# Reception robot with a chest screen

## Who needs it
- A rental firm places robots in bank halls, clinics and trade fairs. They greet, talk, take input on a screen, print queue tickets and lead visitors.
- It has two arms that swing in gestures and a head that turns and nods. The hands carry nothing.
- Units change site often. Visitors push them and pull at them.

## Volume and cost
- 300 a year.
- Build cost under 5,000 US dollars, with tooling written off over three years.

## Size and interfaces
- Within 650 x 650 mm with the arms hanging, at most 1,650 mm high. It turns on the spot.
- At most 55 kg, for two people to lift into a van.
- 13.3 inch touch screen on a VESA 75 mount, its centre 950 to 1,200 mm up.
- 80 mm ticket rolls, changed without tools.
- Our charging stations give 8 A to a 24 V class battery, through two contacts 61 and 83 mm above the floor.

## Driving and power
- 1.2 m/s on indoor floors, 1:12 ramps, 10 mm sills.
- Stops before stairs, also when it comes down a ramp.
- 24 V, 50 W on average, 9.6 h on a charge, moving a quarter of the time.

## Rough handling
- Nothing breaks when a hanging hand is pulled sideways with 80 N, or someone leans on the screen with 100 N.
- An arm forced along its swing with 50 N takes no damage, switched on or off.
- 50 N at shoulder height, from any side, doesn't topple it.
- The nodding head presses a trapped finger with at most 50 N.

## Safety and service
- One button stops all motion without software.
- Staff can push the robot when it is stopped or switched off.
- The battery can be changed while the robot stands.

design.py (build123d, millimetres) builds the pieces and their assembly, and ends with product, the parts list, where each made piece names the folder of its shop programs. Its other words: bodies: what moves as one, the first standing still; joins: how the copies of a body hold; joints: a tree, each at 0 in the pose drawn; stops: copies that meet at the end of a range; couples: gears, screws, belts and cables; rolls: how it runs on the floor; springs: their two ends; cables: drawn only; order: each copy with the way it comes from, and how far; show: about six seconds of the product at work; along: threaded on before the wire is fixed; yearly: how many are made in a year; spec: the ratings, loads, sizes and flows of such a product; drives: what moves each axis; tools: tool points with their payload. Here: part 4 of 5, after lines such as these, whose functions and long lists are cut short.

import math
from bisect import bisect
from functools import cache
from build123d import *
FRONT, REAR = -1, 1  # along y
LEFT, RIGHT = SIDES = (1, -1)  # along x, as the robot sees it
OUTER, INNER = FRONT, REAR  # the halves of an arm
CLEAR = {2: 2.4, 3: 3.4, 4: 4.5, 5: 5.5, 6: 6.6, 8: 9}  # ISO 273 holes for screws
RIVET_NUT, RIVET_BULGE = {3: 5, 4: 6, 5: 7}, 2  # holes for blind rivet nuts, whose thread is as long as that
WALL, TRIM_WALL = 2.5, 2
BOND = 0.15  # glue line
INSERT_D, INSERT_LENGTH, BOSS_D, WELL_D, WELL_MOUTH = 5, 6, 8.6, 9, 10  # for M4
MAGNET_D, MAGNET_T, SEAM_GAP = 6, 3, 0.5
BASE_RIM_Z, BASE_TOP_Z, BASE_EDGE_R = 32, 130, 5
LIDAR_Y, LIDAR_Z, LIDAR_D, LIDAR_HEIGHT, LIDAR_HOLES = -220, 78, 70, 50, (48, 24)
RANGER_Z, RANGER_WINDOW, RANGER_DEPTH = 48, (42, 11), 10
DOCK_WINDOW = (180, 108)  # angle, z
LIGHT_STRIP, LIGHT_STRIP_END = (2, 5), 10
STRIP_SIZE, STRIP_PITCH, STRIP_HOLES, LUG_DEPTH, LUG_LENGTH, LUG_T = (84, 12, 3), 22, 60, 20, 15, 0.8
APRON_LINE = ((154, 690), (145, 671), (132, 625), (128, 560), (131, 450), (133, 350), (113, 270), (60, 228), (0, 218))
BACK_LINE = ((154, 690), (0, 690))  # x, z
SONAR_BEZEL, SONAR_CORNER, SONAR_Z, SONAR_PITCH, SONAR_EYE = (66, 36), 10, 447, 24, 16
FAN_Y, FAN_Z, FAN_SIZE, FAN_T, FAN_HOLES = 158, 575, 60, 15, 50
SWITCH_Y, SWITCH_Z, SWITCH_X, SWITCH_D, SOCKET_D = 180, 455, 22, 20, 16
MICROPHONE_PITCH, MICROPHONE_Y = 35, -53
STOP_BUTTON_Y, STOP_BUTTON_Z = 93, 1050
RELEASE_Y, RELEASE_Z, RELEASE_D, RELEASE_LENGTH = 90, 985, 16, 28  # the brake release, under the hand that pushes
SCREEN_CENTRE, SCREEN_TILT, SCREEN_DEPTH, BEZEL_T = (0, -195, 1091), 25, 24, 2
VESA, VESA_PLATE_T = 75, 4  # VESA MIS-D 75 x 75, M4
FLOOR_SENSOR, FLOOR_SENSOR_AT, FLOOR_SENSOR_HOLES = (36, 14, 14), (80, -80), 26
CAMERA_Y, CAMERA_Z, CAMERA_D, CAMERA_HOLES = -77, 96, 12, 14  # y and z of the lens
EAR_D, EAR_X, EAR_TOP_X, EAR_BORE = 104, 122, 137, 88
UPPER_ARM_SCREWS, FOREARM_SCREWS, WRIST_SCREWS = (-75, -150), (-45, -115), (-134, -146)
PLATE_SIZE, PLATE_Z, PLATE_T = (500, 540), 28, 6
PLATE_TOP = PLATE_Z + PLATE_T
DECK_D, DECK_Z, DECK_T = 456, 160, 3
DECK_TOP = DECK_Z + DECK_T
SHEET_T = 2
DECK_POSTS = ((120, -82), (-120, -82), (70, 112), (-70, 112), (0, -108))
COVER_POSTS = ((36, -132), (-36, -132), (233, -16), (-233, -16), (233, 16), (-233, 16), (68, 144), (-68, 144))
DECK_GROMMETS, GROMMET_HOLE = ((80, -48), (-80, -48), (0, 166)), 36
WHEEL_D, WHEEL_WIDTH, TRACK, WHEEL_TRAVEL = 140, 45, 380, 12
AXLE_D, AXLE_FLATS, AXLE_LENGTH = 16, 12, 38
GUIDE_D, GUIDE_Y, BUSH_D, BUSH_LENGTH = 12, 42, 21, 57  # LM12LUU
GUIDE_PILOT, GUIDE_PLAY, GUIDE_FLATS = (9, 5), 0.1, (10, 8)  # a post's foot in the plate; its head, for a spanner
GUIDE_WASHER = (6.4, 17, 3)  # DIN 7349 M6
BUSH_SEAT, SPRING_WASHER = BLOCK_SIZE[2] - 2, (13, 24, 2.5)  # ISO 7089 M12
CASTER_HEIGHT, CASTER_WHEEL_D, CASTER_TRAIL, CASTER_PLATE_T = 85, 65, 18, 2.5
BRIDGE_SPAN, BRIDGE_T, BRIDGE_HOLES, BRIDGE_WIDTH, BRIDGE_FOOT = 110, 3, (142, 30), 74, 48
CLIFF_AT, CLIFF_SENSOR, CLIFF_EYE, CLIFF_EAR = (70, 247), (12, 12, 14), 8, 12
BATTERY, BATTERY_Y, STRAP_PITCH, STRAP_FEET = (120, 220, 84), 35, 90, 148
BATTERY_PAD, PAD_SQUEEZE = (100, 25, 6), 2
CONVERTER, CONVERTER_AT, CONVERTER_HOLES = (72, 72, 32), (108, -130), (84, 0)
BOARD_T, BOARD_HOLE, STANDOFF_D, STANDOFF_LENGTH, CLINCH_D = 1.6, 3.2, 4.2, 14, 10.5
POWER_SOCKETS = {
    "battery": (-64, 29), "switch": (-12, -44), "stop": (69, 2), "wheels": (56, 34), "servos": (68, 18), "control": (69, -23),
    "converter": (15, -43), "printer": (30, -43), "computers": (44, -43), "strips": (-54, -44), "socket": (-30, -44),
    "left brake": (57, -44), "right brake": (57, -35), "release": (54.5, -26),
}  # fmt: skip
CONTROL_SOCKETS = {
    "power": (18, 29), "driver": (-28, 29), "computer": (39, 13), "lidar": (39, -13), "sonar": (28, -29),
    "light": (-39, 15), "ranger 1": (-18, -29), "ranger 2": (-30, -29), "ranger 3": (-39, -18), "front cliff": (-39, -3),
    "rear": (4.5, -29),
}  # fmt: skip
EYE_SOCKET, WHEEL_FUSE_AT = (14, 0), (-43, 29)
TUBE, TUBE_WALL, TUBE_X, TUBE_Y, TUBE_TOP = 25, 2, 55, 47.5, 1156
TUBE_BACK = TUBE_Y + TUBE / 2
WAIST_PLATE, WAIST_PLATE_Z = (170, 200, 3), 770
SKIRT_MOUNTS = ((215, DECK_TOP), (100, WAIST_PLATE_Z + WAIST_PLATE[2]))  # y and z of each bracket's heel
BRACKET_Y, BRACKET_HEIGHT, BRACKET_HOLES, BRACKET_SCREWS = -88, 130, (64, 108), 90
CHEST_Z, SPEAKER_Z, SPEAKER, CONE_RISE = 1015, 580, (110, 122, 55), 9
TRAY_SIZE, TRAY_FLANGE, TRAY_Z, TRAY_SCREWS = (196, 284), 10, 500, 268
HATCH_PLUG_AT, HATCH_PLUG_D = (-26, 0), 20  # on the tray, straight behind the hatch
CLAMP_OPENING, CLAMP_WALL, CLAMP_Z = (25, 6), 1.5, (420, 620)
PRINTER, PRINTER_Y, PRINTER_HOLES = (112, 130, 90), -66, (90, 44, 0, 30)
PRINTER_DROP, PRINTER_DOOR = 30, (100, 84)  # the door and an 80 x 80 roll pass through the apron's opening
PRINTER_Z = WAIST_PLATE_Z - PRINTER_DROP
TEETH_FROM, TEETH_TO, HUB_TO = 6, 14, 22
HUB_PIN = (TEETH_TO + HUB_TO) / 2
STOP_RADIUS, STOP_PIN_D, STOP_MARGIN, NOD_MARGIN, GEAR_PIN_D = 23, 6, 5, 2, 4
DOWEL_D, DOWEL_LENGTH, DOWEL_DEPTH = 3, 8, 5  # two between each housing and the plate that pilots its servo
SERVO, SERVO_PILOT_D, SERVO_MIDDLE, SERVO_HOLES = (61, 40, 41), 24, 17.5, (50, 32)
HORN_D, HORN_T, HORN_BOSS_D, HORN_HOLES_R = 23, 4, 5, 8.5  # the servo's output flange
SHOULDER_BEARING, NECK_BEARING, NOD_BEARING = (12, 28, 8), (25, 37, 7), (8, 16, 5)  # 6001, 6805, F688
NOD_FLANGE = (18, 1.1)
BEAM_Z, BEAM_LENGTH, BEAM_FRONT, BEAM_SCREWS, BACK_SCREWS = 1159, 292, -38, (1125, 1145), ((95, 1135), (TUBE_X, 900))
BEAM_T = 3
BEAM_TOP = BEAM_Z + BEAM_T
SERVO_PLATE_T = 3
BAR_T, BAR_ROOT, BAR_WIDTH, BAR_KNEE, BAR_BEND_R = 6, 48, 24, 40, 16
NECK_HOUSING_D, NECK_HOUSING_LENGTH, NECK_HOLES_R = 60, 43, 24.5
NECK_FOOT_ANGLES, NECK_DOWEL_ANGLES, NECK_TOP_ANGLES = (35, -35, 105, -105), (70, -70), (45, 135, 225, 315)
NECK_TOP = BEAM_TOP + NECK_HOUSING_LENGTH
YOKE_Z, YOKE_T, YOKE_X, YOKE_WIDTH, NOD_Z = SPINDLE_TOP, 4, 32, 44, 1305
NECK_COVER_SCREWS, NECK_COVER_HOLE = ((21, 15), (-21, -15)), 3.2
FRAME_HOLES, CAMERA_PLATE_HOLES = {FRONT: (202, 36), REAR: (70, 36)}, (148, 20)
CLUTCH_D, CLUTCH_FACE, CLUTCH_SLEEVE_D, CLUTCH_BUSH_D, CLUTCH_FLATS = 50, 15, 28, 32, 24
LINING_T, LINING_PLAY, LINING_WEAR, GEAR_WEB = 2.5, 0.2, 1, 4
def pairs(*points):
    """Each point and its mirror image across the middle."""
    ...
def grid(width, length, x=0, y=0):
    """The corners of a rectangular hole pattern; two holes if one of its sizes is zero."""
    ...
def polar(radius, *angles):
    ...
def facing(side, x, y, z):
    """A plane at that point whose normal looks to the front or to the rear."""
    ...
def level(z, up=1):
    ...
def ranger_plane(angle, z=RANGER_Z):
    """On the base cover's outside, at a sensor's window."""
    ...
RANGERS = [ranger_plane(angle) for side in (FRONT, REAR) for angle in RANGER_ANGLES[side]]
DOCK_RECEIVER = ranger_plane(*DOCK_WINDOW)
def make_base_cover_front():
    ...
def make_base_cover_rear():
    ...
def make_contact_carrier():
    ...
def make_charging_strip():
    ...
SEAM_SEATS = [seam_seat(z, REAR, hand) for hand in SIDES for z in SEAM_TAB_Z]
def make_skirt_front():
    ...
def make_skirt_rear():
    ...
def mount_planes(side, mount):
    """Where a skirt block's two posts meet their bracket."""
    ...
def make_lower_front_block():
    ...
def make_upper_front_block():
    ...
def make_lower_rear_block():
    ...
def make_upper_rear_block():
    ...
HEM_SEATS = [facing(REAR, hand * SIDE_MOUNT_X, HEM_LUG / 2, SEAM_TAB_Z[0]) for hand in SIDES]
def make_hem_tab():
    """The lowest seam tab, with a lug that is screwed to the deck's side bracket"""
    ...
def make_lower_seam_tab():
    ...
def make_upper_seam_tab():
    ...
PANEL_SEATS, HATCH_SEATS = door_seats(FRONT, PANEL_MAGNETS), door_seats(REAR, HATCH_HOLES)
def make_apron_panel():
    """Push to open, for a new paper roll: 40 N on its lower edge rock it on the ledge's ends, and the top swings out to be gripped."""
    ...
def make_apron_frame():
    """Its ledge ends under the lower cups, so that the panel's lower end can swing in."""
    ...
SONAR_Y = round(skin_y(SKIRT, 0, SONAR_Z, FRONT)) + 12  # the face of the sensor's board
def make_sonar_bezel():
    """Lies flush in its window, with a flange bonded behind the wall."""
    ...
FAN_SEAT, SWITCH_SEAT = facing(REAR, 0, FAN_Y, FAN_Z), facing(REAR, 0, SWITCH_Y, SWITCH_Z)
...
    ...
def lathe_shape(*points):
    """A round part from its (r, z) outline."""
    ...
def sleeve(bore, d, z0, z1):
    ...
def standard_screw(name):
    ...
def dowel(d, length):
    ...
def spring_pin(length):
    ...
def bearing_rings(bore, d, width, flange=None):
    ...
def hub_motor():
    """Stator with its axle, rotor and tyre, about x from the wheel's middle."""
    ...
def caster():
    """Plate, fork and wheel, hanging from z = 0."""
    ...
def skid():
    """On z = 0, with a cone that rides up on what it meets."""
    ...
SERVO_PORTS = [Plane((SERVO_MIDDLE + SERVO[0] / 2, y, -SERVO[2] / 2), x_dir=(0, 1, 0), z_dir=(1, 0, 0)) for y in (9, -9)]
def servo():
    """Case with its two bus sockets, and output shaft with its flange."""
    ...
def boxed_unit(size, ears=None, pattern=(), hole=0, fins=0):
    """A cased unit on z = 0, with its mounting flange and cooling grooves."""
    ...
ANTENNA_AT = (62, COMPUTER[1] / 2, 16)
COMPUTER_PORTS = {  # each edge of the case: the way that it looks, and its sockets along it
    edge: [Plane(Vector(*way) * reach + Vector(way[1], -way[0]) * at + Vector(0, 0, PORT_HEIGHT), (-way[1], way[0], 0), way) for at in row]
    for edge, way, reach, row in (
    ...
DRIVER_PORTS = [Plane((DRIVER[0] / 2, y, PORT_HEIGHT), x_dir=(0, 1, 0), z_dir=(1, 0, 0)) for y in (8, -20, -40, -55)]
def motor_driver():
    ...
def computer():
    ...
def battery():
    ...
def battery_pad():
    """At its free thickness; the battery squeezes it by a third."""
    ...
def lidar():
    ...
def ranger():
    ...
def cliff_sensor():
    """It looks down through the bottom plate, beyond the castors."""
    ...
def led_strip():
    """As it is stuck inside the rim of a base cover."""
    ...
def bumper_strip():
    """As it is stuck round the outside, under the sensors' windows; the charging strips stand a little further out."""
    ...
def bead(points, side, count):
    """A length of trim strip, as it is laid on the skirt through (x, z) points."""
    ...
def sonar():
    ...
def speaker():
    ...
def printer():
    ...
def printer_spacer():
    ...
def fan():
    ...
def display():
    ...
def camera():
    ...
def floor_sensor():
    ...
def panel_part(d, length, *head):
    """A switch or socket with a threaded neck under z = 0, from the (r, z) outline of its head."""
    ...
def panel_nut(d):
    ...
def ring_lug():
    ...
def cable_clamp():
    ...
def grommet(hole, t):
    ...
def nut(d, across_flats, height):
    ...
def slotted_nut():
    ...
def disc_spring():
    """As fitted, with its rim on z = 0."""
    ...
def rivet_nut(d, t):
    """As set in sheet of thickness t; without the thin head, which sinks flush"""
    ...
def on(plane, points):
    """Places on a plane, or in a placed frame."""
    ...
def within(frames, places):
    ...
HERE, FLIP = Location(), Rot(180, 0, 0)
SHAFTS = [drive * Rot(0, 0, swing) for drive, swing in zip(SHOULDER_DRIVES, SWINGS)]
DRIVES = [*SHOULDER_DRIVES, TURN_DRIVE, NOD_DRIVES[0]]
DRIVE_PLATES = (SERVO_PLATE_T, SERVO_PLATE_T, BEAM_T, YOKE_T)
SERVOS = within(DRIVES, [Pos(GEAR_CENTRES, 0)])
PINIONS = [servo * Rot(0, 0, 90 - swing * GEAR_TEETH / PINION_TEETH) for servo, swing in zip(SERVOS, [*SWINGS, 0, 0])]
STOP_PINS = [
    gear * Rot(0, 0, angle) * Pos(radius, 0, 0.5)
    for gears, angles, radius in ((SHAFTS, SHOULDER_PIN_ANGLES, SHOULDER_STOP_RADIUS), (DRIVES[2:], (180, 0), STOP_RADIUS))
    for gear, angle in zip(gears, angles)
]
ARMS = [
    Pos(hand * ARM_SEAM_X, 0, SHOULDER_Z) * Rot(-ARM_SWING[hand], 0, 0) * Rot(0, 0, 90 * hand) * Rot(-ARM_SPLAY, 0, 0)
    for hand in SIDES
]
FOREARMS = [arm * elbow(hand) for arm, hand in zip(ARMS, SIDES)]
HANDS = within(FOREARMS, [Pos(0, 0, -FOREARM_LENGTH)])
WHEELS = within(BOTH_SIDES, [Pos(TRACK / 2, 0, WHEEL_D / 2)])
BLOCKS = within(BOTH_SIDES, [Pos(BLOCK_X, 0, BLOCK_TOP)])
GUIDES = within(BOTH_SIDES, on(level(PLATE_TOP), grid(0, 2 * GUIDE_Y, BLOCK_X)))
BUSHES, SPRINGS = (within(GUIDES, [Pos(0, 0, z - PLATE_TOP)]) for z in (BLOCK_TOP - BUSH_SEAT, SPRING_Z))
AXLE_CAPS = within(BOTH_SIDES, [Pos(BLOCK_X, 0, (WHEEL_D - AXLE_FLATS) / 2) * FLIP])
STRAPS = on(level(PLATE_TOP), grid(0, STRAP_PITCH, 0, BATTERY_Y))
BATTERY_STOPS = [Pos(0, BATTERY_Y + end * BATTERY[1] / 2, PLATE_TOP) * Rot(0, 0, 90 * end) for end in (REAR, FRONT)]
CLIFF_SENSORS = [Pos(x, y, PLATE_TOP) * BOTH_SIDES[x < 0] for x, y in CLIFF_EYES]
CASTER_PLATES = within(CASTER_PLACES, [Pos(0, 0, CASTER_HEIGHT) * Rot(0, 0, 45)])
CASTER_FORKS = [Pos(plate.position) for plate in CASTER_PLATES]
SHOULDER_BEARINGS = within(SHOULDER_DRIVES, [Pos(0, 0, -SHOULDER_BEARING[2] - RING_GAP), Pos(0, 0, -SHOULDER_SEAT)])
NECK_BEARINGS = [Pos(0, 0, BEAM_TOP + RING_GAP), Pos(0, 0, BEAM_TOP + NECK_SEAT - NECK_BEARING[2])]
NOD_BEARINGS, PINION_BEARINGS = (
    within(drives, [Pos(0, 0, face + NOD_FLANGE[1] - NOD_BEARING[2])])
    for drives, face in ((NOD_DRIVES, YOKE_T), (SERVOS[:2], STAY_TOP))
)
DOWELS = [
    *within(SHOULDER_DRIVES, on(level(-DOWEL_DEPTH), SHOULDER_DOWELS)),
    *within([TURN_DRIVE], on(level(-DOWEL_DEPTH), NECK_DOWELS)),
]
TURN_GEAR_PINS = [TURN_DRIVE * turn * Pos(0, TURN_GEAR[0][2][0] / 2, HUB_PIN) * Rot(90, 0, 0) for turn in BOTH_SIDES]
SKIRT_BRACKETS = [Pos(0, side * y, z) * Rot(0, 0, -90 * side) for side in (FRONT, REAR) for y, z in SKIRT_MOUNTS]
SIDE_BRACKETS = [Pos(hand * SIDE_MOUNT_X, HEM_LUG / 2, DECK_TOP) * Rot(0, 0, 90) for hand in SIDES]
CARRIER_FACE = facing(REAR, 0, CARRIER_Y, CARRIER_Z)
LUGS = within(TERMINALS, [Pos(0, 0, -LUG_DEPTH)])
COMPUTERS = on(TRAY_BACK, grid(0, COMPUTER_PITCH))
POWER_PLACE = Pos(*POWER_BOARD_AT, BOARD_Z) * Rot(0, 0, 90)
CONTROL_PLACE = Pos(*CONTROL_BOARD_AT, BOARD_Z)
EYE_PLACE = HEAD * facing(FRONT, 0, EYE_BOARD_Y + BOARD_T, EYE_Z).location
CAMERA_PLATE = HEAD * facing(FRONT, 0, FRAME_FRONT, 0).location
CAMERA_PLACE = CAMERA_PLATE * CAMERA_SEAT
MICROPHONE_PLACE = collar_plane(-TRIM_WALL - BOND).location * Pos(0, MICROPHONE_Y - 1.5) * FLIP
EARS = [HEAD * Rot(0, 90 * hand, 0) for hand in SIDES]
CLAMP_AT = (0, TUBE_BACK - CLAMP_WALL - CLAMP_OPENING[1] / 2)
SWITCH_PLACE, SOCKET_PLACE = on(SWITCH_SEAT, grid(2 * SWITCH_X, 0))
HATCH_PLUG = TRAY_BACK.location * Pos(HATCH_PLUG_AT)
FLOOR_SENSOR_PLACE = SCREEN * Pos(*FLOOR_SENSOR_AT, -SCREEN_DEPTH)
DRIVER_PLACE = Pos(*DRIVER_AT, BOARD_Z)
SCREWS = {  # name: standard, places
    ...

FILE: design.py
    "Hatch screw": ("TAPPING 2.9x9.5", [seat.offset(WALL).location for seat in HATCH_SEATS]),
    "Fan screw": ("ISO7380 M3x25", on(FAN_SEAT.offset(WALL), grid(FAN_HOLES, FAN_HOLES))),
    "Servo screw": (
        "ISO7380 M3x8", [place for drive, t in zip(DRIVES, DRIVE_PLATES) for place in on(drive * Pos(0, 0, t), SERVO_SCREWS)]
    ),
    "Pinion screw": ("ISO4762 M3x12", within(PINIONS, on(level(TEETH_TO), HORN_SCREWS))),
    "Stay screw": ("ISO7380 M4x14", within(SHOULDER_DRIVES, on(level(2 * SERVO_PLATE_T), STAY_SCREWS))),
    "Servo plate screw": ("ISO7380 M4x10", within(SHOULDER_DRIVES, on(level(SERVO_PLATE_T), SERVO_PLATE_SCREWS))),
    "Housing screw": ("ISO7380 M5x12", on(level(BEAM_TOP), HOUSING_SCREWS)),
    "Neck housing screw": ("ISO7380 M4x10", on(level(BEAM_Z, -1), polar(NECK_HOLES_R, *NECK_FOOT_ANGLES))),
    "Beam screw": ("ISO7380 M5x14", on(facing(REAR, 0, TUBE_BACK + BEAM_T, 0), pairs(*((TUBE_X, z) for z in BEAM_SCREWS)))),
    "Collar screw": ("ISO7380 M3x8", on(level(NECK_TOP + TRIM_WALL), polar(NECK_HOLES_R, *NECK_TOP_ANGLES))),
    "Yoke screw": ("ISO4762 M3x10", on(level(YOKE_Z + YOKE_T), SPINDLE_HOLES)),
    "Neck cover screw": ("TAPPING 2.9x13", on(level(YOKE_Z + YOKE_T), NECK_COVER_SCREWS)),
    "Pivot screw": ("ISO4762 M3x12", within(NOD_DRIVES, on(level(PIVOT_HEAD), PIVOT_SCREWS))),
    "Camera screw": ("ISO4762 M2x6", on(CAMERA_PLACE * Pos(0, 0, -SHEET_T) * FLIP, grid(CAMERA_HOLES, 0))),
    "Camera plate screw": ("ISO7380 M3x10", on(CAMERA_PLATE * Pos(0, 0, SHEET_T), grid(*CAMERA_PLATE_HOLES))),
    "Eye board screw": ("TAPPING 2.9x9.5", on(EYE_PLACE * FLIP, EYE_BOARD_SCREWS)),
    "Front helmet screw": ("ISO7380 M4x8", [HEAD * plane.offset(-SHEET_T).location * FLIP for plane in HELMET_BOSSES]),
    "Rear helmet screw": ("ISO7380 M4x12", [HEAD * plane.offset(WALL).location for plane in HELMET_WELLS]),
    "Chest screw": ("ISO7380 M4x8", [plane.offset(-SHEET_T).location * FLIP for plane in CHEST_BOSSES]),
    "Back screw": ("ISO7380 M4x12", [plane.offset(WALL).location for plane in BACK_WELLS]),
    "Torso screw": ("ISO7380 M4x8", [plane.offset(WALL).location for plane in TIE_WELLS]),
    "Screen arm screw": ("ISO4762 M4x12", SCREEN_ARM_SCREWS),
    "VESA plate screw": ("ISO10642 M4x12", on(SCREEN_ARM * Pos(0, 0, VESA_PLATE_T), SCREEN_ARM_HOLES)),
    "Screen screw": ("ISO7380 M4x10", on(SCREEN * Pos(0, 0, -SCREEN_DEPTH - VESA_PLATE_T) * FLIP, grid(VESA, VESA))),
    "Floor sensor screw": ("ISO7380 M3x8", on(FLOOR_SENSOR_PLACE * Pos(0, 0, WALL), grid(FLOOR_SENSOR_HOLES, 0))),
    "Arm bar screw": ("ISO4762 M4x14", within(SHAFTS, on(level(HUB_FACE - BAR_T, -1), ARM_HUB_SCREWS))),
    "Arm cross screw": ("ISO4762 M5x22", within(SHAFTS, [Pos(-HUB_SPOTFACE[1], 0, ARM_PIN) * Rot(0, -90, 0)])),
    "Wrist screw": ("TAPPING 2.9x13", within(FOREARMS, [seat.location for seat in bar_seats(INNER, WRIST_SCREWS)])),
    "Upper arm screw": (
        "TAPPING 2.9x19", within(ARMS, [seat.offset(WALL).location for seat in bar_seats(INNER, UPPER_ARM_SCREWS)])
    ),
    "Forearm screw": (
        "TAPPING 2.9x19", within(FOREARMS, [seat.offset(WALL).location for seat in bar_seats(INNER, FOREARM_SCREWS)])
    ),
}


def under(name, grip):
    """On the axes of the screws of that name, so far under their heads."""
    return within(SCREWS[name][1], [Pos(0, 0, -grip)])


NUTS = {  # rivet nuts. Name: thread, thickness of the sheet, places
    "Caster nut": (5, BRIDGE_T, under("Caster screw", CASTER_PLATE_T)),
    "Computer nut": (4, SHEET_T, under("Computer screw", SHEET_T)),
    "Skirt nut": (4, SHEET_T, under("Rear skirt screw", WALL)),
    "Helmet nut": (4, SHEET_T, under("Rear helmet screw", WALL)),
    "Head frame nut": (3, SHEET_T, under("Camera plate screw", SHEET_T)),
    "Pivot nut": (3, SHEET_T, under("Pivot screw", PIVOT_HEAD - FRAME_SEAT - SHEET_T)[3:]),
    "Stay nut": (4, SERVO_PLATE_T, under("Stay screw", SERVO_PLATE_T)),
    "Bracket nut": (5, TUBE_WALL, under("Bracket screw", SHEET_T)),
    "Beam nut": (5, TUBE_WALL, under("Beam screw", BEAM_T)),
    "Tray nut": (4, TUBE_WALL, under("Tray screw", SHEET_T)),
    "Upper back nut": (4, BEAM_T, under("Back screw", WALL)[:2]),
    "Lower back nut": (4, TUBE_WALL, under("Back screw", WALL)[2:]),
}


def copies(piece, places):
    return [place * piece for place in places]


def screws(name):
    standard, places = SCREWS[name]
    return copies(standard_screw(standard), places)


def nuts(name):
    d, t, places = NUTS[name]
    return copies(rivet_nut(d, t), places)


if __name__ == "__main__":
    stator, rotor, tyre = hub_motor()

    caster_plate, caster_fork, caster_wheel = caster()
    servo_case, servo_shaft = servo()
    neck_case, neck_shaft = servo()
    shoulder_inner, shoulder_outer = bearing_rings(*SHOULDER_BEARING)
    neck_inner, neck_outer = bearing_rings(*NECK_BEARING)
    nod_inner, nod_outer = bearing_rings(*NOD_BEARING, NOD_FLANGE)
    lining = sleeve(CLUTCH_BUSH_D + LINING_PLAY, CLUTCH_D, 0, LINING_T)
    insert, magnet = sleeve(4, INSERT_D, -INSERT_LENGTH, 0), sleeve(0, MAGNET_D, 0, MAGNET_T)
    small_insert, plain_nut = sleeve(3, 4, -4, 0), nut(3, 5.5, 2.4)
    lock_nut = plain_nut + sleeve(3, 5.2, 2.4, 4)
    clinch_nut = lathe_shape((4, -2), (CLINCH_D / 2 + 0.045, -2), (CLINCH_D / 2 + 0.045, 0), (6.35, 0), (6.35, 5.5), (4, 5.5))
    converter = boxed_unit(CONVERTER, (96, 24), CONVERTER_HOLES, CLEAR[3], 7)
    antenna = lathe_shape((0, -5), (3.175, -5), (3.175, 0), (4.5, 0), (4, 30), (0, 32))
    stop_button = panel_part(22, 42, (15, 0), (15, 8), (11, 8), (11, 14), (20, 14), (20, 21), (15, 25), (7, 27))
    release_button = panel_part(RELEASE_D, RELEASE_LENGTH, (9, 0), (9, 1.5), (6.5, 1.5), (6, 3))
    power_switch = panel_part(SWITCH_D, 24, (11.5, 0), (11.5, 2), (8, 2), (7, 5))
    charge_socket = panel_part(SOCKET_D, 18, (9.5, 0), (9.5, 2), (8, 2), (8, 7), (6.5, 7), (6.5, 1))
    hatch_plug = panel_part(HATCH_PLUG_D, 16, (12, 0), (12, 2), (10, 2), (10, 4), (11.5, 4), (11.5, 14), (9, 14), (8, 38))

    assembly = Compound(
        children=[
            Pos(0, 0, PLATE_Z) * make_bottom_plate(),  # Bottom plate-1
            *copies(make_caster_bridge(), within(CASTER_PLACES, [Pos(0, 0, PLATE_TOP)])),  # Caster bridge
            *copies(caster_plate, CASTER_PLATES),  # Caster plate
            *copies(caster_fork, CASTER_FORKS),  # Caster fork
            *copies(caster_wheel, CASTER_FORKS),  # Caster wheel
            *copies(make_deck_post(), on(level(PLATE_TOP), DECK_POSTS)),  # Deck post
            *copies(make_cover_post(), on(level(PLATE_TOP), COVER_POSTS)),  # Cover post
            *copies(skid(), on(level(PLATE_Z, -1), SKIDS)),  # Tip skid
            *copies(make_guide_post(), within(GUIDES, [Pos(0, 0, -GUIDE_PILOT[1])])),  # Guide post
            *copies(sleeve(*GUIDE_WASHER[:2], -GUIDE_WASHER[2], 0), on(level(PLATE_Z), GUIDE_POSTS)),  # Guide washer
            *copies(make_droop_stop(), GUIDES),  # Droop stop
            *copies(make_axle_block(), BLOCKS),  # Axle block
            *copies(sleeve(GUIDE_D + 0.06, BUSH_D, 0, BUSH_LENGTH), BUSHES),  # Guide bush
            *copies(sleeve(*SPRING_WASHER[:2], 0, SPRING_WASHER[2]), within(BUSHES, [Pos(0, 0, BUSH_LENGTH)])),  # Spring seat
            *copies(make_wheel_spring(), SPRINGS),  # Wheel spring
            *copies(make_axle_cap(), AXLE_CAPS),  # Axle cap
            *copies(stator, WHEELS),  # Hub stator
            *copies(rotor, WHEELS),  # Hub rotor
            *copies(tyre, WHEELS),  # Tyre
            *copies(make_bump_stop(), on(level(DECK_Z, -1), BUMP_STOPS)),  # Bump stop
            *copies(make_battery_stop(), BATTERY_STOPS),  # Battery stop
            Pos(0, BATTERY_Y, PLATE_TOP) * battery(),  # Battery-1
            *copies(make_battery_strap(), STRAPS),  # Battery strap
            *copies(battery_pad(), within(STRAPS, [Pos(0, 0, STRAP_HEIGHT - BATTERY_PAD[2])])),  # Battery pad
            Pos(0, LIDAR_Y, PLATE_TOP) * make_lidar_bracket(),  # Lidar bracket-1
            Pos(0, LIDAR_Y, LIDAR_Z) * lidar(),  # Lidar-1
            *copies(cliff_sensor(), CLIFF_SENSORS),  # Cliff sensor
            *copies(led_strip(), BOTH_SIDES),  # LED strip
            *copies(bumper_strip(), BOTH_SIDES),  # Bumper strip
            HERE * make_base_cover_front(),  # Base cover front-1
            HERE * make_base_cover_rear(),  # Base cover rear-1
            *copies(ranger(), [plane.location for plane in RANGERS]),  # Range finder
            DOCK_RECEIVER.location * ranger(),  # Dock receiver-1
            HERE * make_contact_carrier(),  # Contact carrier-1
            *copies(small_insert, on(CARRIER_FACE, grid(STRIP_HOLES, STRIP_PITCH))),  # Carrier insert
            *copies(make_charging_strip(), on(CARRIER_FACE, grid(0, STRIP_PITCH))),  # Charging strip
            *copies(ring_lug(), LUGS),  # Ring lug
            Pos(0, 0, DECK_Z) * make_deck(),  # Deck-1
            *copies(clinch_nut, within(on(level(DECK_Z), FOOT_BOLTS), [FLIP])),  # Clinch nut
            *copies(sleeve(3, STANDOFF_D, 0, STANDOFF_LENGTH), on(level(DECK_Z), STANDOFFS)),  # Standoff
            *copies(grommet(GROMMET_HOLE, DECK_T), [*on(level(DECK_Z), DECK_GROMMETS), Pos(*WAIST_GROMMET, WAIST_PLATE_Z)]),  # Grommet
            DRIVER_PLACE * motor_driver(),  # Motor driver-1
            Pos(*CONVERTER_AT, DECK_TOP) * converter,  # Converter-1
            POWER_PLACE * make_power_board(),  # Power board-1
            CONTROL_PLACE * make_control_board(),  # Control board-1
            Pos(0, TUBE_Y, DECK_TOP) * make_column_foot(),  # Column foot-1
            *copies(make_column_tube(), on(HERE, pairs((TUBE_X, TUBE_Y)))),  # Column tube
            Pos(0, 0, WAIST_PLATE_Z) * make_waist_plate(),  # Waist plate-1
            *copies(make_front_bracket(), [Pos(0, BRACKET_Y, z) for z in (SPEAKER_Z, CHEST_Z)]),  # Front bracket
            facing(FRONT, 0, BRACKET_Y, SPEAKER_Z).location * speaker(),  # Speaker-1
            Pos(0, PRINTER_Y, PRINTER_Z) * printer(),  # Ticket printer-1
            *copies(printer_spacer(), on(level(PRINTER_Z), PRINTER_SCREWS)),  # Printer spacer
            Pos(0, TUBE_BACK, TRAY_Z) * make_computer_tray(),  # Computer tray-1
            HATCH_PLUG * hatch_plug,  # Hatch plug-1
            HATCH_PLUG * Pos(0, 0, -SHEET_T) * Rot(0, 0, 30) * panel_nut(HATCH_PLUG_D),  # Hatch plug nut-1
            *copies(cable_clamp(), [Pos(*CLAMP_AT, z) for z in CLAMP_Z]),  # Cable clamp
            *copies(computer(), COMPUTERS),  # Computer
            *copies(antenna, within(COMPUTERS, [facing(REAR, *ANTENNA_AT).location])),  # Antenna
            *copies(make_skirt_bracket(), SKIRT_BRACKETS),  # Skirt bracket
            *copies(make_side_bracket(), SIDE_BRACKETS),  # Side bracket
            HERE * make_skirt_front(),  # Skirt front-1
            HERE * make_skirt_rear(),  # Skirt rear-1
            HERE * make_lower_front_block(),  # Lower front block-1
            HERE * make_upper_front_block(),  # Upper front block-1
            HERE * make_lower_rear_block(),  # Lower rear block-1
            HERE * make_upper_rear_block(),  # Upper rear block-1
            *copies(insert, [plane.location * FLIP for mount in SKIRT_MOUNTS for plane in mount_planes(FRONT, mount)]),  # Skirt insert
            *copies(make_hem_tab(), BOTH_SIDES),  # Hem tab
            *copies(insert, [seat.location for seat in HEM_SEATS]),  # Hem insert
            *copies(make_lower_seam_tab(), BOTH_SIDES),  # Lower seam tab
            *copies(make_upper_seam_tab(), BOTH_SIDES),  # Upper seam tab
            *copies(small_insert, [seat.offset(-WALL - 2 * BOND).location for seat in SEAM_SEATS]),  # Seam insert
            HERE * make_apron_frame(),  # Apron frame-1
            *copies(magnet, [seat.location * FLIP for seat in PANEL_SEATS]),  # Frame magnet
            HERE * make_apron_panel(),  # Apron panel-1
            *copies(magnet, [seat.location for seat in PANEL_SEATS]),  # Panel magnet
            HERE * make_sonar_bezel(),  # Sonar bezel-1
            facing(FRONT, 0, SONAR_Y, SONAR_Z).location * sonar(),  # Sonar-1
            HERE * make_hatch_frame(),  # Hatch frame-1
            HERE * make_hatch(),  # Hatch-1
            FAN_SEAT.location * FLIP * fan(),  # Fan-1
            SWITCH_PLACE * Pos(0, 0, WALL) * power_switch,  # Power switch-1
            SWITCH_PLACE * panel_nut(SWITCH_D),  # Switch nut-1
            SOCKET_PLACE * Pos(0, 0, WALL) * charge_socket,  # Charge socket-1
            SOCKET_PLACE * panel_nut(SOCKET_D),  # Socket nut-1
            HERE * bead(APRON_LINE, FRONT, 72),  # Apron bead-1
            HERE * bead(BACK_LINE, REAR, 24),  # Rear bead-1
            HERE * make_hip_band_front(),  # Hip band front-1
            HERE * make_hip_band_rear(),  # Hip band rear-1
            HERE * make_waist_band_front(),  # Waist band front-1
            HERE * make_waist_band_rear(),  # Waist band rear-1
            HERE * make_torso_front(),  # Torso front-1
            *copies(insert, [plane.location * FLIP for plane in CHEST_BOSSES + TIE_BOSSES]),  # Chest insert
            HERE * make_torso_rear(),  # Torso rear-1
            STOP_SEAT.offset(WALL).location * stop_button,  # Stop button-1
            STOP_SEAT.location * panel_nut(22),  # Stop button nut-1
            RELEASE_SEAT.offset(WALL).location * release_button,  # Brake release button-1
            RELEASE_SEAT.location * panel_nut(RELEASE_D),  # Brake release nut-1
            HERE * make_collar(),  # Collar-1
            HERE * make_collar_roll(),  # Collar roll-1
            HERE * make_left_collar_tip(),  # Left collar tip-1
            HERE * make_right_collar_tip(),  # Right collar tip-1
            MICROPHONE_PLACE * boxed_unit((3 * MICROPHONE_PITCH + 9, 10, 4)),  # Microphone bar-1
            SCREEN_ARM * make_screen_arm(),  # Screen arm-1
            SCREEN * Pos(0, 0, -SCREEN_DEPTH - VESA_PLATE_T) * make_vesa_plate(),  # VESA plate-1
            SCREEN * make_screen_case(),  # Screen case-1
            *copies(insert, on(SCREEN * Pos(0, 0, -SCREEN_DEPTH) * FLIP, grid(VESA, VESA))),  # Screen insert
            FLOOR_SENSOR_PLACE * floor_sensor(),  # Floor sensor-1
            SCREEN * display(),  # Touch display-1
            SCREEN * Pos(0, 0, -BEZEL_T) * make_screen_bezel(),  # Screen bezel-1
            Pos(0, 0, BEAM_Z) * make_shoulder_beam(),  # Shoulder beam-1
            Pos(*BEAM_LEAD_HOLE, BEAM_Z) * grommet(LEAD_HOLE_D, BEAM_T),  # Beam grommet-1
            *copies(make_shoulder_housing(), SHOULDER_DRIVES),  # Shoulder housing
            *copies(shoulder_outer, SHOULDER_BEARINGS),  # Shoulder bearing outer
            *copies(shoulder_inner, SHOULDER_BEARINGS),  # Shoulder bearing inner
            *copies(make_shoulder_spacer(), SHOULDER_DRIVES),  # Shoulder spacer
            *copies(dowel(DOWEL_D, DOWEL_LENGTH), DOWELS),  # Housing dowel
            *copies(make_servo_plate(), SHOULDER_DRIVES),  # Servo plate
            *copies(servo_case, SERVOS[:2]),  # Servo
            *copies(servo_shaft, PINIONS[:2]),  # Servo shaft
            *copies(neck_case, SERVOS[2:]),  # Neck servo
            *copies(neck_shaft, PINIONS[2:]),  # Neck servo shaft
            *copies(make_pinion(), PINIONS),  # Pinion
            *copies(make_pinion_stay(), within(SERVOS[:2], [Pos(0, 0, SERVO_PLATE_T) * Rot(0, 0, 90)])),  # Pinion stay
            *copies(nod_outer, PINION_BEARINGS),  # Pinion bearing outer
            *copies(nod_inner, PINION_BEARINGS),  # Pinion bearing inner
            *copies(make_shoulder_shaft(), SHAFTS),  # Shoulder shaft
            *copies(make_clutch_hub(), SHAFTS),  # Clutch hub
            *copies(make_clutch_bush(), SHAFTS),  # Clutch bush
            *copies(make_shoulder_gear(), SHAFTS),  # Shoulder gear
            *copies(lining, within(SHAFTS, [Pos(0, 0, CLUTCH_FACE), Pos(0, 0, WEB_TO)])),  # Clutch lining
            *copies(make_pressure_plate(), within(SHAFTS, [Pos(0, 0, PRESSURE_PLATE_FROM)])),  # Pressure plate
            *copies(disc_spring(), within(SHAFTS, [Pos(0, 0, DISC_SPRING_FROM)])),  # Clutch spring
            *copies(slotted_nut(), within(SHAFTS, [Pos(0, 0, CLUTCH_NUT_FROM)])),  # Clutch nut
            *copies(spring_pin(26), within(SHAFTS, [Pos(0, 13, HUB_PIN) * Rot(90, 0, 0)])),  # Gear pin
            *copies(dowel(STOP_PIN_D, 14), STOP_PINS),  # Stop pin
            *copies(make_arm_hub(), SHAFTS),  # Arm hub
            ARMS[0] * make_left_arm_bar(),  # Left arm bar-1
            ARMS[1] * make_right_arm_bar(),  # Right arm bar-1
            *copies(make_upper_arm_outer(), ARMS),  # Upper arm outer
            *copies(make_upper_arm_inner(), ARMS),  # Upper arm inner
            *copies(make_forearm_outer(), FOREARMS),  # Forearm outer
            *copies(make_forearm_inner(), FOREARMS),  # Forearm inner
            HANDS[0] * make_left_hand(),  # Left hand-1
            HANDS[1] * make_right_hand(),  # Right hand-1
            Pos(0, 0, BEAM_TOP) * make_neck_housing(),  # Neck housing-1
            *copies(neck_outer, NECK_BEARINGS),  # Neck bearing outer
            *copies(neck_inner, NECK_BEARINGS),  # Neck bearing inner
            TURN_DRIVE * make_neck_spacer(),  # Neck spacer-1
            TURN_DRIVE * make_neck_spindle(),  # Neck spindle-1
            TURN_DRIVE * make_turn_gear(),  # Turn gear-1
            *copies(spring_pin(12), TURN_GEAR_PINS),  # Turn gear pin
            Pos(0, 0, YOKE_Z) * make_neck_cover(),  # Neck cover-1
            Pos(0, 0, YOKE_Z) * make_neck_yoke(),  # Neck yoke-1
            *copies(nod_outer, NOD_BEARINGS),  # Nod bearing outer
            *copies(nod_inner, NOD_BEARINGS),  # Nod bearing inner
            NOD_DRIVES[0] * make_nod_gear(),  # Nod gear-1
            *copies(make_nod_pivot(), NOD_DRIVES),  # Nod pivot
            HEAD * make_head_frame(),  # Head frame-1
            CAMERA_PLATE * make_camera_plate(),  # Camera plate-1
            CAMERA_PLACE * camera(),  # Camera-1
            HEAD * make_helmet_front(),  # Helmet front-1
            *copies(insert, [HEAD * plane.location * FLIP for plane in HELMET_BOSSES]),  # Helmet insert
            HEAD * make_helmet_rear(),  # Helmet rear-1
            HEAD * make_visor(),  # Visor-1
            HEAD * make_face_mask(),  # Face mask-1
            *copies(make_eye_lens(), [HEAD * eye.offset(TRIM_WALL).location for eye in EYES]),  # Eye lens
            EYE_PLACE * make_eye_board(),  # Eye board-1
            *copies(make_ear_ring(), EARS),  # Ear ring
            *copies(make_ear_cap(), within(EARS, [Pos(0, 0, EAR_X)])),  # Ear cap
            *copies(make_ear_clip(), within(EARS, [Pos(0, 0, EAR_X) * turn for turn in BOTH_SIDES])),  # Ear clip
            *screws("Caster screw"),  # Caster screw
            *screws("Bridge screw"),  # Bridge screw
            *screws("Post screw"),  # Post screw
            *screws("Guide screw"),  # Guide screw
            *screws("Skid screw"),  # Skid screw
            *screws("Cover post screw"),  # Cover post screw
            *screws("Axle screw"),  # Axle screw
            *screws("Strap screw"),  # Strap screw
            *screws("Battery stop screw"),  # Battery stop screw
            *screws("Cliff sensor screw"),  # Cliff sensor screw
            *screws("Lidar screw"),  # Lidar screw
            *screws("Lidar bracket screw"),  # Lidar bracket screw
            *screws("Strip screw"),  # Strip screw
            *screws("Terminal screw"),  # Terminal screw
            *screws("Cover screw"),  # Cover screw
            *screws("Bump stop screw"),  # Bump stop screw
            *screws("Deck screw"),  # Deck screw
            *screws("Driver screw"),  # Driver screw
            *screws("Board screw"),  # Board screw
            *screws("Converter screw"),  # Converter screw
            *screws("Column bolt"),  # Column bolt
            *screws("Printer screw"),  # Printer screw
            *screws("Speaker screw"),  # Speaker screw
            *screws("Bracket screw"),  # Bracket screw
            *screws("Tray screw"),  # Tray screw
            *screws("Computer screw"),  # Computer screw
            *screws("Skirt bracket screw"),  # Skirt bracket screw
            *screws("Front skirt screw"),  # Front skirt screw
            *screws("Rear skirt screw"),  # Rear skirt screw
            *screws("Side bracket screw"),  # Side bracket screw
            *screws("Hem screw"),  # Hem screw
            *screws("Seam screw"),  # Seam screw
            *screws("Hatch screw"),  # Hatch screw
            *screws("Fan screw"),  # Fan screw
            *screws("Servo screw"),  # Servo screw
            *screws("Pinion screw"),  # Pinion screw
            *screws("Servo plate screw"),  # Servo plate screw
            *screws("Housing screw"),  # Housing screw
            *screws("Neck housing screw"),  # Neck housing screw
            *screws("Stay screw"),  # Stay screw
            *screws("Beam screw"),  # Beam screw
            *screws("Collar screw"),  # Collar screw
            *screws("Yoke screw"),  # Yoke screw
            *screws("Neck cover screw"),  # Neck cover screw
            *screws("Pivot screw"),  # Pivot screw
            *screws("Camera screw"),  # Camera screw
            *screws("Camera plate screw"),  # Camera plate screw
            *screws("Eye board screw"),  # Eye board screw
            *screws("Front helmet screw"),  # Front helmet screw
            *screws("Rear helmet screw"),  # Rear helmet screw
            *screws("Chest screw"),  # Chest screw
            *screws("Back screw"),  # Back screw
            *screws("Torso screw"),  # Torso screw
            *screws("Screen arm screw"),  # Screen arm screw
            *screws("VESA plate screw"),  # VESA plate screw
            *screws("Screen screw"),  # Screen screw
            *screws("Floor sensor screw"),  # Floor sensor screw
            *screws("Arm bar screw"),  # Arm bar screw
            *screws("Arm cross screw"),  # Arm cross screw
            *screws("Wrist screw"),  # Wrist screw
            *screws("Upper arm screw"),  # Upper arm screw
            *screws("Forearm screw"),  # Forearm screw
            *nuts("Caster nut"),  # Caster nut
            *nuts("Computer nut"),  # Computer nut
            *nuts("Skirt nut"),  # Skirt nut
            *nuts("Helmet nut"),  # Helmet nut
            *nuts("Head frame nut"),  # Head frame nut
            *nuts("Pivot nut"),  # Pivot nut
            *nuts("Stay nut"),  # Stay nut
            *nuts("Bracket nut"),  # Bracket nut
            *nuts("Beam nut"),  # Beam nut
            *nuts("Tray nut"),  # Tray nut
            *nuts("Upper back nut"),  # Upper back nut
            *nuts("Lower back nut"),  # Lower back nut
            *copies(lock_nut, within(under("Fan screw", WALL + FAN_T), [FLIP])),  # Fan nut
            *copies(plain_nut, [*LUGS, *within(LUGS, [Pos(0, 0, -LUG_T) * FLIP])]),  # Terminal nut
        ]
    )


# ---------------------------------------------------------------- Harness

PLUG_HEIGHT, PLUG_ROOM, BEND_LEG = 6, 55, 5  # a bend takes up to five diameters of each leg


def cable(d, *way, finish="black rubber"):
    """A cable along corners, each one rounded; a body's name hands it over to that body."""
    corners, body = [], "frame"
    for station in way:
        if isinstance(station, str):
            body = station
        else:
            corners.append((body, Vector(station)))
    legs = [b - a for (_, a), (_, b) in zip(corners, corners[1:])]
    rooms = [leg.length / (2 if 0 < k < len(legs) - 1 else 1) - 0.5 for k, leg in enumerate(legs)]
    through = [[*corners[0], legs[0].normalized()]]
    for k, (body, corner) in enumerate(corners[1:-1]):
        reach, before, after = min(BEND_LEG * d, *rooms[k : k + 2]), legs[k].normalized(), legs[k + 1].normalized()
        through += [[body, corner - before * reach, before], [body, corner + after * reach, after]]
    return {"d": d, "finish": finish, "through": [*through, [*corners[-1], legs[-1].normalized()]]}


def spot(place, *at):
    return (place * Pos(*at)).position

def plug(place, at, z):
    """From a board's socket straight up to the height at which the cable runs."""
    start = spot(place, *at, BOARD_T + PLUG_HEIGHT)
    return start, (start.X, start.Y, z)


def power_plug(use, z):
    return plug(POWER_PLACE, POWER_SOCKETS[use], z)


def control_plug(use, z):
    return plug(CONTROL_PLACE, CONTROL_SOCKETS[use], z)


def upright(at, x, y, *heights):
    """A vertical run, beside the middle of a grommet or bore."""
    return [(at[0] + x, at[1] + y, z) for z in heights]


def to_base(use, z, x, y, low):
    """From the control board through the deck, and down in front of the battery."""
    grommet_x = DECK_GROMMETS[1][0]
    return *control_plug(use, z), *upright(DECK_GROMMETS[1], x, y, z, UNDER_DECK), *upright((grommet_x, -94), x, 0, UNDER_DECK, low)


def on_tray(x):
    """Up the front of the computer tray, through both clamps."""
    return upright(CLAMP_AT, x, 0, CLAMP_Z[0] - 45, CLAMP_Z[1] + 45)


def lead(place, port, length):
    """Straight out of a unit's socket, past the plug."""
    return spot(place * port.location, 0, 0, 0), spot(place * port.location, 0, 0, length)


def servo_lead(number, socket, length):
    return lead(SERVOS[number - 1], SERVO_PORTS[socket], length)


def computer_lead(number, edge, socket, length=PLUG_ROOM):
    return lead(COMPUTERS[number - 1], COMPUTER_PORTS[edge][socket], length)


def to_chest(socket, x, y):
    """From the top of the interaction computer up through the waist plate."""
    return *computer_lead(1, "top", socket), *upright(WAIST_GROMMET, x, y, 735, 870)


def to_rear(core, x, y, low):
    """One lead of the rear loom: over the motor driver, and down through the deck behind the battery."""
    at, z = (CONTROL_SOCKETS["rear"][0] + 4 * core - 10, CONTROL_SOCKETS["rear"][1]), 234 + 4 * core
    return *plug(CONTROL_PLACE, at, z), (-110, 120, z), *upright(DECK_GROMMETS[2], x, y, z, low)


def down_to(end, z):
    return (end.X, end.Y, z), end


def ranger_end(plane, z):
    return down_to(plane.from_local_coords((0, RANGER_WINDOW[1] / 2 + 2.5, 2 - RANGER_DEPTH)), z)


def cliff_end(number, z):
    return down_to(spot(CLIFF_SENSORS[number - 1], 0, 0, CLIFF_SENSOR[2]), z)


def light_end(angle, z):
    top = ranger_plane(angle, BASE_RIM_Z + LIGHT_STRIP[1])
    return down_to(top.offset(-14).origin, z)[0], top.offset(-WALL - BOND - LIGHT_STRIP[0]).origin


def from_axle(hand, side, y, z):
    """Out of a hub motor's axle, and up to the deck."""
    rise = upright((hand * HUB_LEAD_X, y), 0, 0, WHEEL_D / 2, z)
    return f"{side} axle", (hand * (TRACK - WHEEL_WIDTH - 2 * AXLE_LENGTH) / 2, y, WHEEL_D / 2), rise[0], "frame", rise[1]


def hub_lead(hand, side, socket):
    port = lead(DRIVER_PLACE, DRIVER_PORTS[socket], 0)[0]
    deck = upright(DECK_GROMMETS[hand < 0], -hand * 4, 8, UNDER_DECK, port.Z)
    return cable(6, *from_axle(hand, side, 2, UNDER_DECK), *deck, port)


def brake_lead(hand, side):
    z = 228 + 3 * hand
    deck = upright(DECK_GROMMETS[0], 6 * hand, -4, UNDER_DECK - 5, z)
    return cable(3, *from_axle(hand, side, -4, UNDER_DECK - 5), *deck, *power_plug(f"{side} brake", z)[::-1])


def to_hatch_plug(use, x, z):
    back, bend = (spot(HATCH_PLUG, x, 0, -depth) for depth in (16, 56))
    return *power_plug(use, z), *down_to(bend, z), back


def hatch_loop(x, place, length, low):
    """From the plug on the tray to the hatch, with slack to draw the hatch back and reach the plug."""
    start, bend = (spot(HATCH_PLUG, x, 0, height) for height in (38, 70))
    back = spot(place, 0, 0, WALL - length)
    out = math.copysign(85, back.X)
    return start, bend, *upright((out, bend.Y), 0, 0, bend.Z, low), *upright((back.X, bend.Y), 0, 0, low, back.Z), back


def screen_end(x):
    return *(spot(SCREEN, x, SCREEN_ARM_FOOT.Y, z) for z in (SCREEN_ARM_FOOT.Z - 60, -11)), spot(SCREEN, x, -8, -11)


UNDER_DECK, HUB_LEAD_X, AXIS = 140, 100, (0, 0)
PRINTER_PORT = (PRINTER_Y + PRINTER[1] / 2, PRINTER_Z - 25)

# fmt: off
CABLES = {
    "battery": cable(
        8, *power_plug("battery", 236), *upright(DECK_GROMMETS[0], 0, -6, 236, 98), (90, 198, 98), (30, 198, 98),
        (30, BATTERY_Y + BATTERY[1] / 2, 98), finish="red rubber",
    ),
    **{
        f"strip {pole}": cable(
            3.5, *power_plug("strips", z), (165, 120, z), *upright(DECK_GROMMETS[2], 8, 3 * up, z, end.Z),
            (-22, 200, end.Z), (-22, end.Y, end.Z), end, finish=f"{colour} rubber",
        )
        for pole, colour, up, lug in zip(("plus", "minus"), ("red", "black"), SIDES, LUGS)
        for z, end in [(214 - 2 * up, spot(lug, LUG_LENGTH, 0, -LUG_T / 2))]
    },
    "socket": cable(6, *to_hatch_plug("socket", -3, 262)),
    "switch": cable(4, *to_hatch_plug("switch", 4, 252)),
    "socket loop": cable(6, *hatch_loop(-3, SOCKET_PLACE, 18, 390)),
    "switch loop": cable(4, *hatch_loop(4, SWITCH_PLACE, 24, 400)),
    "stop": cable(
        4, *power_plug("stop", 300), (100, 18, 300), (8, 18, 300), *on_tray(0.5), *upright(WAIST_GROMMET, 8, -7, 725, 900),
        (30, 20, 1000), (30, 75, 1000), (30, 75, 930), (0, 75, 930), *upright((0, 28), 0, 0, 980, STOP_BUTTON_Z),
        STOP_SEAT.offset(WALL - 42).origin, finish="yellow rubber",
    ),
    "release": cable(
        3, *power_plug("release", 280), (100, 14, 280), (12, 14, 280), *on_tray(10.6), *upright(WAIST_GROMMET, 11.5, -2, 735, 850), (11.5, 76, 875),
        *upright((-26, 76), 0, 0, 875, 950), (-26, 42, RELEASE_Z), (0, 42, RELEASE_Z), RELEASE_SEAT.offset(WALL - RELEASE_LENGTH).origin,
    ),
    "converter": cable(6, *power_plug("converter", 243), *upright(CONVERTER_AT, 4.5, 0, 243, DECK_TOP + CONVERTER[2])),
    "wheel supply": cable(
        7, *power_plug("wheels", 240), (90, 8, 240), (-75, 8, 240), *lead(DRIVER_PLACE, DRIVER_PORTS[0], 38)[::-1],
        finish="red rubber",
    ),
    "left hub": hub_lead(LEFT, "left", 1),
    "right hub": hub_lead(RIGHT, "right", 2),
    "left brake": brake_lead(LEFT, "left"),
    "right brake": brake_lead(RIGHT, "right"),
    "control": cable(6, *power_plug("control", 222), (100, -85, 222), *control_plug("power", 222)[::-1]),
    "CAN": cable(3, *control_plug("driver", 225), (-98, -55, 225), *lead(DRIVER_PLACE, DRIVER_PORTS[3], 16)[::-1]),
    "lidar": cable(
        4, *to_base("lidar", 214, 9, -5, 92), (-18, -98, 92), (-18, -150, 92), (0, -168, 92), (0, LIDAR_Y + LIDAR_D / 2, 92)
    ),
    "ranger 1": cable(
        3, *to_base("ranger 1", 208, 4, -10, RANGER_Z), (-18, -98, RANGER_Z), (-18, -160, RANGER_Z),
        RANGERS[0].offset(-RANGER_DEPTH).origin,
    ),
    "ranger 2": cable(3, *to_base("ranger 2", 204, -1, -11, 94), (70, -94, 94), *ranger_end(RANGERS[1], 94)),
    "ranger 3": cable(3, *to_base("ranger 3", 212, -6, -9, 92), *ranger_end(RANGERS[2], 94)),
    "ranger 4": cable(3, *to_rear(0, 2, 9, 114), *ranger_end(RANGERS[3], 114)),
    "ranger 5": cable(3, *to_rear(1, -7, 5, 104), *ranger_end(RANGERS[4], 104)),
    "dock": cable(3, *to_rear(2, -3, 9, DOCK_WINDOW[1]), DOCK_RECEIVER.offset(-RANGER_DEPTH).origin),
    "cliff 1": cable(3, *to_rear(3, 1, 1, 72), *cliff_end(1, 72)),
    "cliff 2": cable(3, *to_rear(4, -4, -1, 72), *cliff_end(2, 72)),
    "cliff 3": cable(3, *to_base("front cliff", 200, 4, -3, 72), (55, -94, 72), (55, -180, 72), *cliff_end(3, 72)),
    "cliff 4": cable(3, *to_base("front cliff", 219, -2, -4, 72), (-55, -180, 72), *cliff_end(4, 72)),
    "front light": cable(3, *to_base("light", 216, -10, -5, 98), (-140, -100, 92), *light_end(-70, 90)),
    "rear light": cable(3, *to_rear(5, -9, -4, 96), (-70, 185, 96), *light_end(-115, 96)),
    "sonar": cable(3, *control_plug("sonar", 260), *upright((0, SONAR_Y), 0, 30, 300, SONAR_Z), (0, SONAR_Y + 4, SONAR_Z)),
    "serial": cable(4, *control_plug("computer", 268), (-20, 0, 268), *computer_lead(2, "bottom", 0, 106)[::-1]),
    "12 V trunk": cable(6, *power_plug("computers", 275), (120, 90, 275), *computer_lead(2, "bottom", 1, 99)[::-1]),
    "12 V link": cable(5, *computer_lead(1, "left", 0), *computer_lead(2, "left", 0)[::-1]),
    "network": cable(5, *computer_lead(1, "right", 0), *computer_lead(2, "right", 0)[::-1], finish="blue rubber"),
    "fan": cable(
        2.5, (FAN_SIZE / 2, FAN_Y - 8, FAN_Z + 20), *upright((70, FAN_Y - 20), 0, 0, FAN_Z + 20, 470),
        *upright((103, 108), 0, 0, 470, FAN_Z + 20), *computer_lead(1, "left", 1, 30)[::-1],
    ),
    "speaker": cable(3, *computer_lead(1, "top", 7), (30, 70, 695), (30, 20, 680), (0, 0, SPEAKER_Z - 28), (0, BRACKET_Y, SPEAKER_Z - 28)),
    "printer supply": cable(
        5, *power_plug("printer", 290), (25, 30, 290), *on_tray(6), (20, 36, PRINTER_PORT[1]), (20, *PRINTER_PORT)
    ),
    "printer data": cable(4, *computer_lead(1, "top", 0), (-34, 78, PRINTER_PORT[1]), (-34, *PRINTER_PORT)),
    "video": cable(5, *to_chest(1, -8, 5), *screen_end(-5)),
    "touch": cable(4, *to_chest(2, -2, 9), *screen_end(5)),
    "floor sensor": cable(
        3, *to_chest(3, 2, -9), *(spot(SCREEN, 0, SCREEN_ARM_FOOT.Y - 7, z) for z in (SCREEN_ARM_FOOT.Z - 60, -12)),
        spot(SCREEN, 40, FLOOR_SENSOR_AT[1], -12), *lead(FLOOR_SENSOR_PLACE, Plane.XY, 12)[::-1],
    ),
    "microphones": cable(3, *to_chest(4, 1, 1), (20, -52, 1040), (20, -52, 1170), spot(MICROPHONE_PLACE, 20, 0, 4)),
    "servo bus": cable(
        6, *power_plug("servos", 312), (100, 20, 312), (-5, 20, 312), *on_tray(-5.5), *upright(WAIST_GROMMET, -5, -6, 725, 900),
        (-25, -9, 1000), *servo_lead(2, 1, 30)[::-1],
    ),
    "left servo": cable(5, *servo_lead(2, 0, 24), (-70, -2, 1014), (70, -14, 1014), *servo_lead(1, 0, 24)[::-1]),
    "turn servo": cable(
        4, *servo_lead(1, 1, 20), *upright(BEAM_LEAD_HOLE, 0, 0, 1012, 1182), *servo_lead(3, 1, 27)[::-1],
    ),
    "nod servo": cable(
        4, *servo_lead(3, 0, 20), (110, -52, 1182), (60, -55, 1110), (4, 0, 1110), "neck", (4, 0, 1322), (-24, 9, 1322),
        (-24, 9, 1418), *servo_lead(4, 1, 20)[::-1],
    ),
    "camera": cable(
        4, *to_chest(5, 4, 8), *upright(AXIS, -2.5, -3.5, 1020), "neck", (-2.5, -3.5, 1298), "head",
        *(spot(CAMERA_PLATE, 0, z, SHEET_T + 4) for z in (-62, 10)), *(spot(CAMERA_PLACE, 0, z, 4) for z in (-30, -10)),
    ),
    "eyes": cable(
        3, *to_chest(6, 9, 3), *upright(AXIS, -2.5, 3.5, 1020), "neck", (-2.5, 3.5, 1306), "head",
        *(spot(EYE_PLACE, *EYE_SOCKET, -depth) for depth in (32, PLUG_HEIGHT)),
    ),
}
# fmt: on


# ---------------------------------------------------------------- Pieces

WHITE, BLUE, BLACK = "#f4f3ef plastic", "#0a66c2 plastic", "#101012 plastic"
WHITE_PAINT, POWDER = "#f4f3ef paint", "dark grey paint"
STEEL, SHEET_ALUMINIUM, ALUMINIUM = "mild steel S235", "aluminium 5052-H32", "aluminium 6061-T6"
MADE = {  # material and finish: pieces
    (STEEL, POWDER): "Bottom plate, Deck, Column foot, Column tube, Waist plate",
    (STEEL, "zinc steel"): "Caster bridge, Battery stop, Battery strap, Lidar bracket, Front bracket, Skirt bracket, "
    "Side bracket, Pressure plate",
    ("structural steel S355", "zinc steel"): "Shoulder beam, Axle cap",
    (SHEET_ALUMINIUM, "aluminium"): "Servo plate, Pinion stay, Neck yoke, Head frame, Camera plate, Computer tray",
    (SHEET_ALUMINIUM, "black paint"): "VESA plate",
    (ALUMINIUM, "black paint"): "Screen arm",
    (ALUMINIUM, "aluminium"): "Deck post, Cover post, Bump stop, Axle block, Shoulder housing, Arm hub, Neck housing, "
    "Neck spindle, Shoulder spacer, Neck spacer, Left arm bar, Right arm bar",
    ("aluminium 7075-T6", "aluminium"): "Shoulder gear, Turn gear, Nod gear, Clutch hub",
    ("hardened shaft steel", "steel"): "Guide post",
    ("stainless steel 303", "stainless steel"): "Nod pivot",
    ("alloy steel 42CrMo4", "blackened steel"): "Shoulder shaft",
    ("brass C360", "brass"): "Pinion",
    ("phosphor bronze", "bronze"): "Clutch bush",
    ("brass C260", "nickel"): "Charging strip",
    ("rubber", "black rubber"): "Droop stop",
    ("spring steel", "steel"): "Wheel spring",
    ("FR4", "green plastic"): "Power board, Control board, Eye board",
    ("ABS", WHITE): "Base cover front, Base cover rear, Skirt front, Skirt rear, Apron panel, Hatch, Torso front, "
    "Torso rear, Screen case, Helmet front, Helmet rear, Ear cap, Upper arm outer, Upper arm inner, Forearm outer, "
    "Forearm inner, Apron frame, Hatch frame",
    ("ABS", BLUE): "Hip band front, Hip band rear, Waist band front, Waist band rear, Collar, Ear ring",
    ("ABS", "#b08a1e plastic"): "Face mask",
    ("PC", "#6b5a36 clear"): "Visor",
    ("acrylic", BLACK): "Screen bezel",
    ("acrylic", "#2a1c10 plastic"): "Eye lens",  # smoked, the lamps shine through
    ("PA12", WHITE_PAINT): "Left hand, Right hand, Sonar bezel, Neck cover, Collar roll, Left collar tip, Right collar tip",
    ("PA12", "white plastic"): "Lower front block, Upper front block, Lower rear block, Upper rear block, "
    "Hem tab, Lower seam tab, Upper seam tab, Ear clip",
    ("PA12", BLACK): "Contact carrier",
}
PITCH = {2: 0.4, 3: 0.5, 4: 0.7, 5: 0.8, 6: 1, 8: 1.25}


def threads(plane, points, d, length, male=False, pitch=None):
    """Threads that run into the plane, against its normal."""
    ends = [(plane.from_local_coords(at), plane.from_local_coords((*at, -length))) for at in points]
    return [{"male": male, "d": d, "pitch": pitch or PITCH[d], "from": a, "to": b} for a, b in ends]


def unit(name, finish, grams, **more):
    return {"bought": name, "finish": finish, "grams": grams, **more}


def panel_unit(name, finish, grams, d):
    return unit(name, finish, grams, threads=threads(Plane.XY, [(0, 0)], d, 12, True, 1))


def panel_nut_unit(d):
    return unit(f"panel nut M{d}x1", BLACK, 2, threads=threads(Plane.XY, [(0, 0)], d, 4, False, 1))


def servo_units(name, sold_as, grams):
    return {
        name: unit(sold_as, "black paint", grams, threads=threads(Plane.XY, grid(*SERVO_HOLES, SERVO_MIDDLE), 3, 8)),
        f"{name} shaft": unit(sold_as, "steel", 15, threads=threads(level(TEETH_FROM), HORN_SCREWS, 3, HORN_T)),
    }


def rivet_nut_unit(d, t):
    thread = threads(level(-t - RIVET_BULGE), [(0, 0)], d, RIVET_NUT[d])
    return unit(f"blind rivet nut M{d}, knurled", "zinc steel", 1, threads=thread, set=True)


HUB_MOTOR = (
    "brushless hub motor 5.5 inch, 24 V 150 W, with spring-applied brake 3 N m, Hall sensors, 1024-line encoder and solid tyre"
)
CASTER = "swivel castor 65 mm, ball race, polyurethane tread, 45 kg"
BUS_SERVO = (
    "bus servo 24 V 2 A, metal gears 254:1, output flange, multi-turn, 12-bit magnetic encoder, 2.5 N m rated, 6 N m stall, RS-485"
)
NECK_SERVO = "bus servo 24 V 1 A, metal gears 127:1, output flange, 12-bit magnetic encoder, 0.6 N m rated, 1.5 N m stall, RS-485"
BOUGHT = {
    "Caster plate": unit(CASTER, "zinc steel", 70),
    "Caster fork": unit(CASTER, "zinc steel", 80),
    "Caster wheel": unit(CASTER, "grey plastic", 75),
    "Tip skid": unit("screw-on glide 25 x 15, polyamide", BLACK, 7, material="PA6"),
    "Guide washer": unit("thick washer DIN 7349 M6", "zinc steel", 4.6),
    "Hub stator": unit(HUB_MOTOR, "steel", 1450),
    "Hub rotor": unit(HUB_MOTOR, "black paint", 900),
    "Tyre": unit(HUB_MOTOR, "black rubber", 300, material="rubber"),
    "Battery": unit(
        "lithium-ion battery 24 V 20 Ah, 7 cells in series, with 50 A protection board and thermistor, "
        "sold with its CC/CV charger of 29.4 V 8 A",
        "#1f6fd0 plastic",
        3500,
    ),
    "Lidar": unit("time-of-flight lidar 40 m, 5 V 2 W", BLACK, 190, threads=threads(level(0, -1), grid(*LIDAR_HOLES), 3, 8)),
    "Guide bush": unit("linear ball bushing LM12LUU, 12 x 21 x 57, sealed", "steel", 80),
    "Spring seat": {"bought": "ISO7089 M12"},
    "LED strip": unit("self-adhesive constant-current LED strip in opal silicone, blue, 24 V 3.5 W, 5 mm x 0.83 m", "#3aa0ff plastic", 12),
    "Range finder": unit("infrared range finder 5 V 0.2 W, analogue output", BLACK, 8),
    "Bumper strip": unit("self-adhesive contact strip 9 x 4.5, closes when pressed, 4 cores, 0.87 m", BLACK, 40),
    "Dock receiver": unit("infrared docking receiver 5 V 0.02 W, two logic outputs", BLACK, 7),
    "Floor sensor": unit(
        "time-of-flight depth sensor 4 m, USB 5 V 0.5 W", BLACK, 10, threads=threads(Plane.XY, grid(FLOOR_SENSOR_HOLES, 0), 3, 7)
    ),
    "Cliff sensor": unit("infrared cliff sensor 5 V 0.05 W, logic output, high over floor", BLACK, 4),
    **{f"{place} insert": {"bought": "INSERT M3x4"} for place in ("Carrier", "Seam")},
    **{f"{place} insert": {"bought": "INSERT M4x6"} for place in ("Skirt", "Hem", "Chest", "Screen", "Helmet")},
    "Clinch nut": unit("self-clinching nut M8", "zinc steel", 4, threads=threads(level(5.5), [(0, 0)], 8, 7.5)),
    "Standoff": {"bought": f"STANDOFF M3x{STANDOFF_LENGTH}"},
    "Grommet": unit("rubber grommet for a 36 mm hole", "black rubber", 5, material="rubber"),
    "Beam grommet": unit("rubber grommet for a 16 mm hole in 3 mm plate", "black rubber", 2, material="rubber"),
    "Battery pad": unit("self-adhesive foam tape 25 x 6", "black rubber", 1, material="foam"),
    "Cable clamp": unit("self-adhesive cable clamp 25 x 6, nylon", "white plastic", 2),
    "Apron bead": unit("self-adhesive soft PVC trim strip 7 x 2.2, 1.3 m off the roll", BLUE, 19),
    "Rear bead": unit("self-adhesive soft PVC trim strip 7 x 2.2, 0.5 m off the roll", BLUE, 7),
    "Printer spacer": unit(
        f"hexagon spacer M4 x {PRINTER_DROP}, male and female",
        "zinc steel",
        9,
        threads=threads(Plane.XY, [(0, 0)], 4, 8, True) + threads(level(PRINTER_DROP), [(0, 0)], 4, 10),
    ),
    "Ring lug": unit("crimp ring lug 3.2 for 2.5 mm2", "nickel", 1),
    **{f"{place} magnet": {"bought": f"MAGNET {MAGNET_D}x{MAGNET_T}"} for place in ("Frame", "Panel")},
    "Motor driver": unit("two-channel hub motor driver 24 V 2 x 15 A, CAN", "black paint", 430),
    "Converter": unit("DC-DC converter 24 V to 12 V 10 A", "aluminium", 280),
    "Speaker": unit("speaker box 4 inch, 4 ohm 15 W", BLACK, 450, threads=threads(level(0, -1), grid(*BRACKET_HOLES), 4, 10)),
    "Ticket printer": unit(
        "front-loading ticket printer 80 mm, 12 V 4 A",
        "dark grey plastic",
        850,
        threads=threads(Plane.XY, grid(*PRINTER_HOLES), 4, 9),
    ),
    "Computer": unit(
        "embedded computer 12 V 12 W, 8 GB, 64 GB, 6 TOPS, with heat sink and audio amplifier",
        "black paint",
        480,
        threads=threads(facing(REAR, *ANTENNA_AT), [(0, 0)], 6.35, 6, False, 0.7),
    ),
    "Antenna": unit("stub antenna 2.4 and 5 GHz, SMA", BLACK, 6, threads=threads(Plane.XY, [(0, 0)], 6.35, 5, True, 0.7)),
    "Sonar": unit("ultrasonic sensor 40 kHz, 5 V 0.1 W", BLACK, 9),
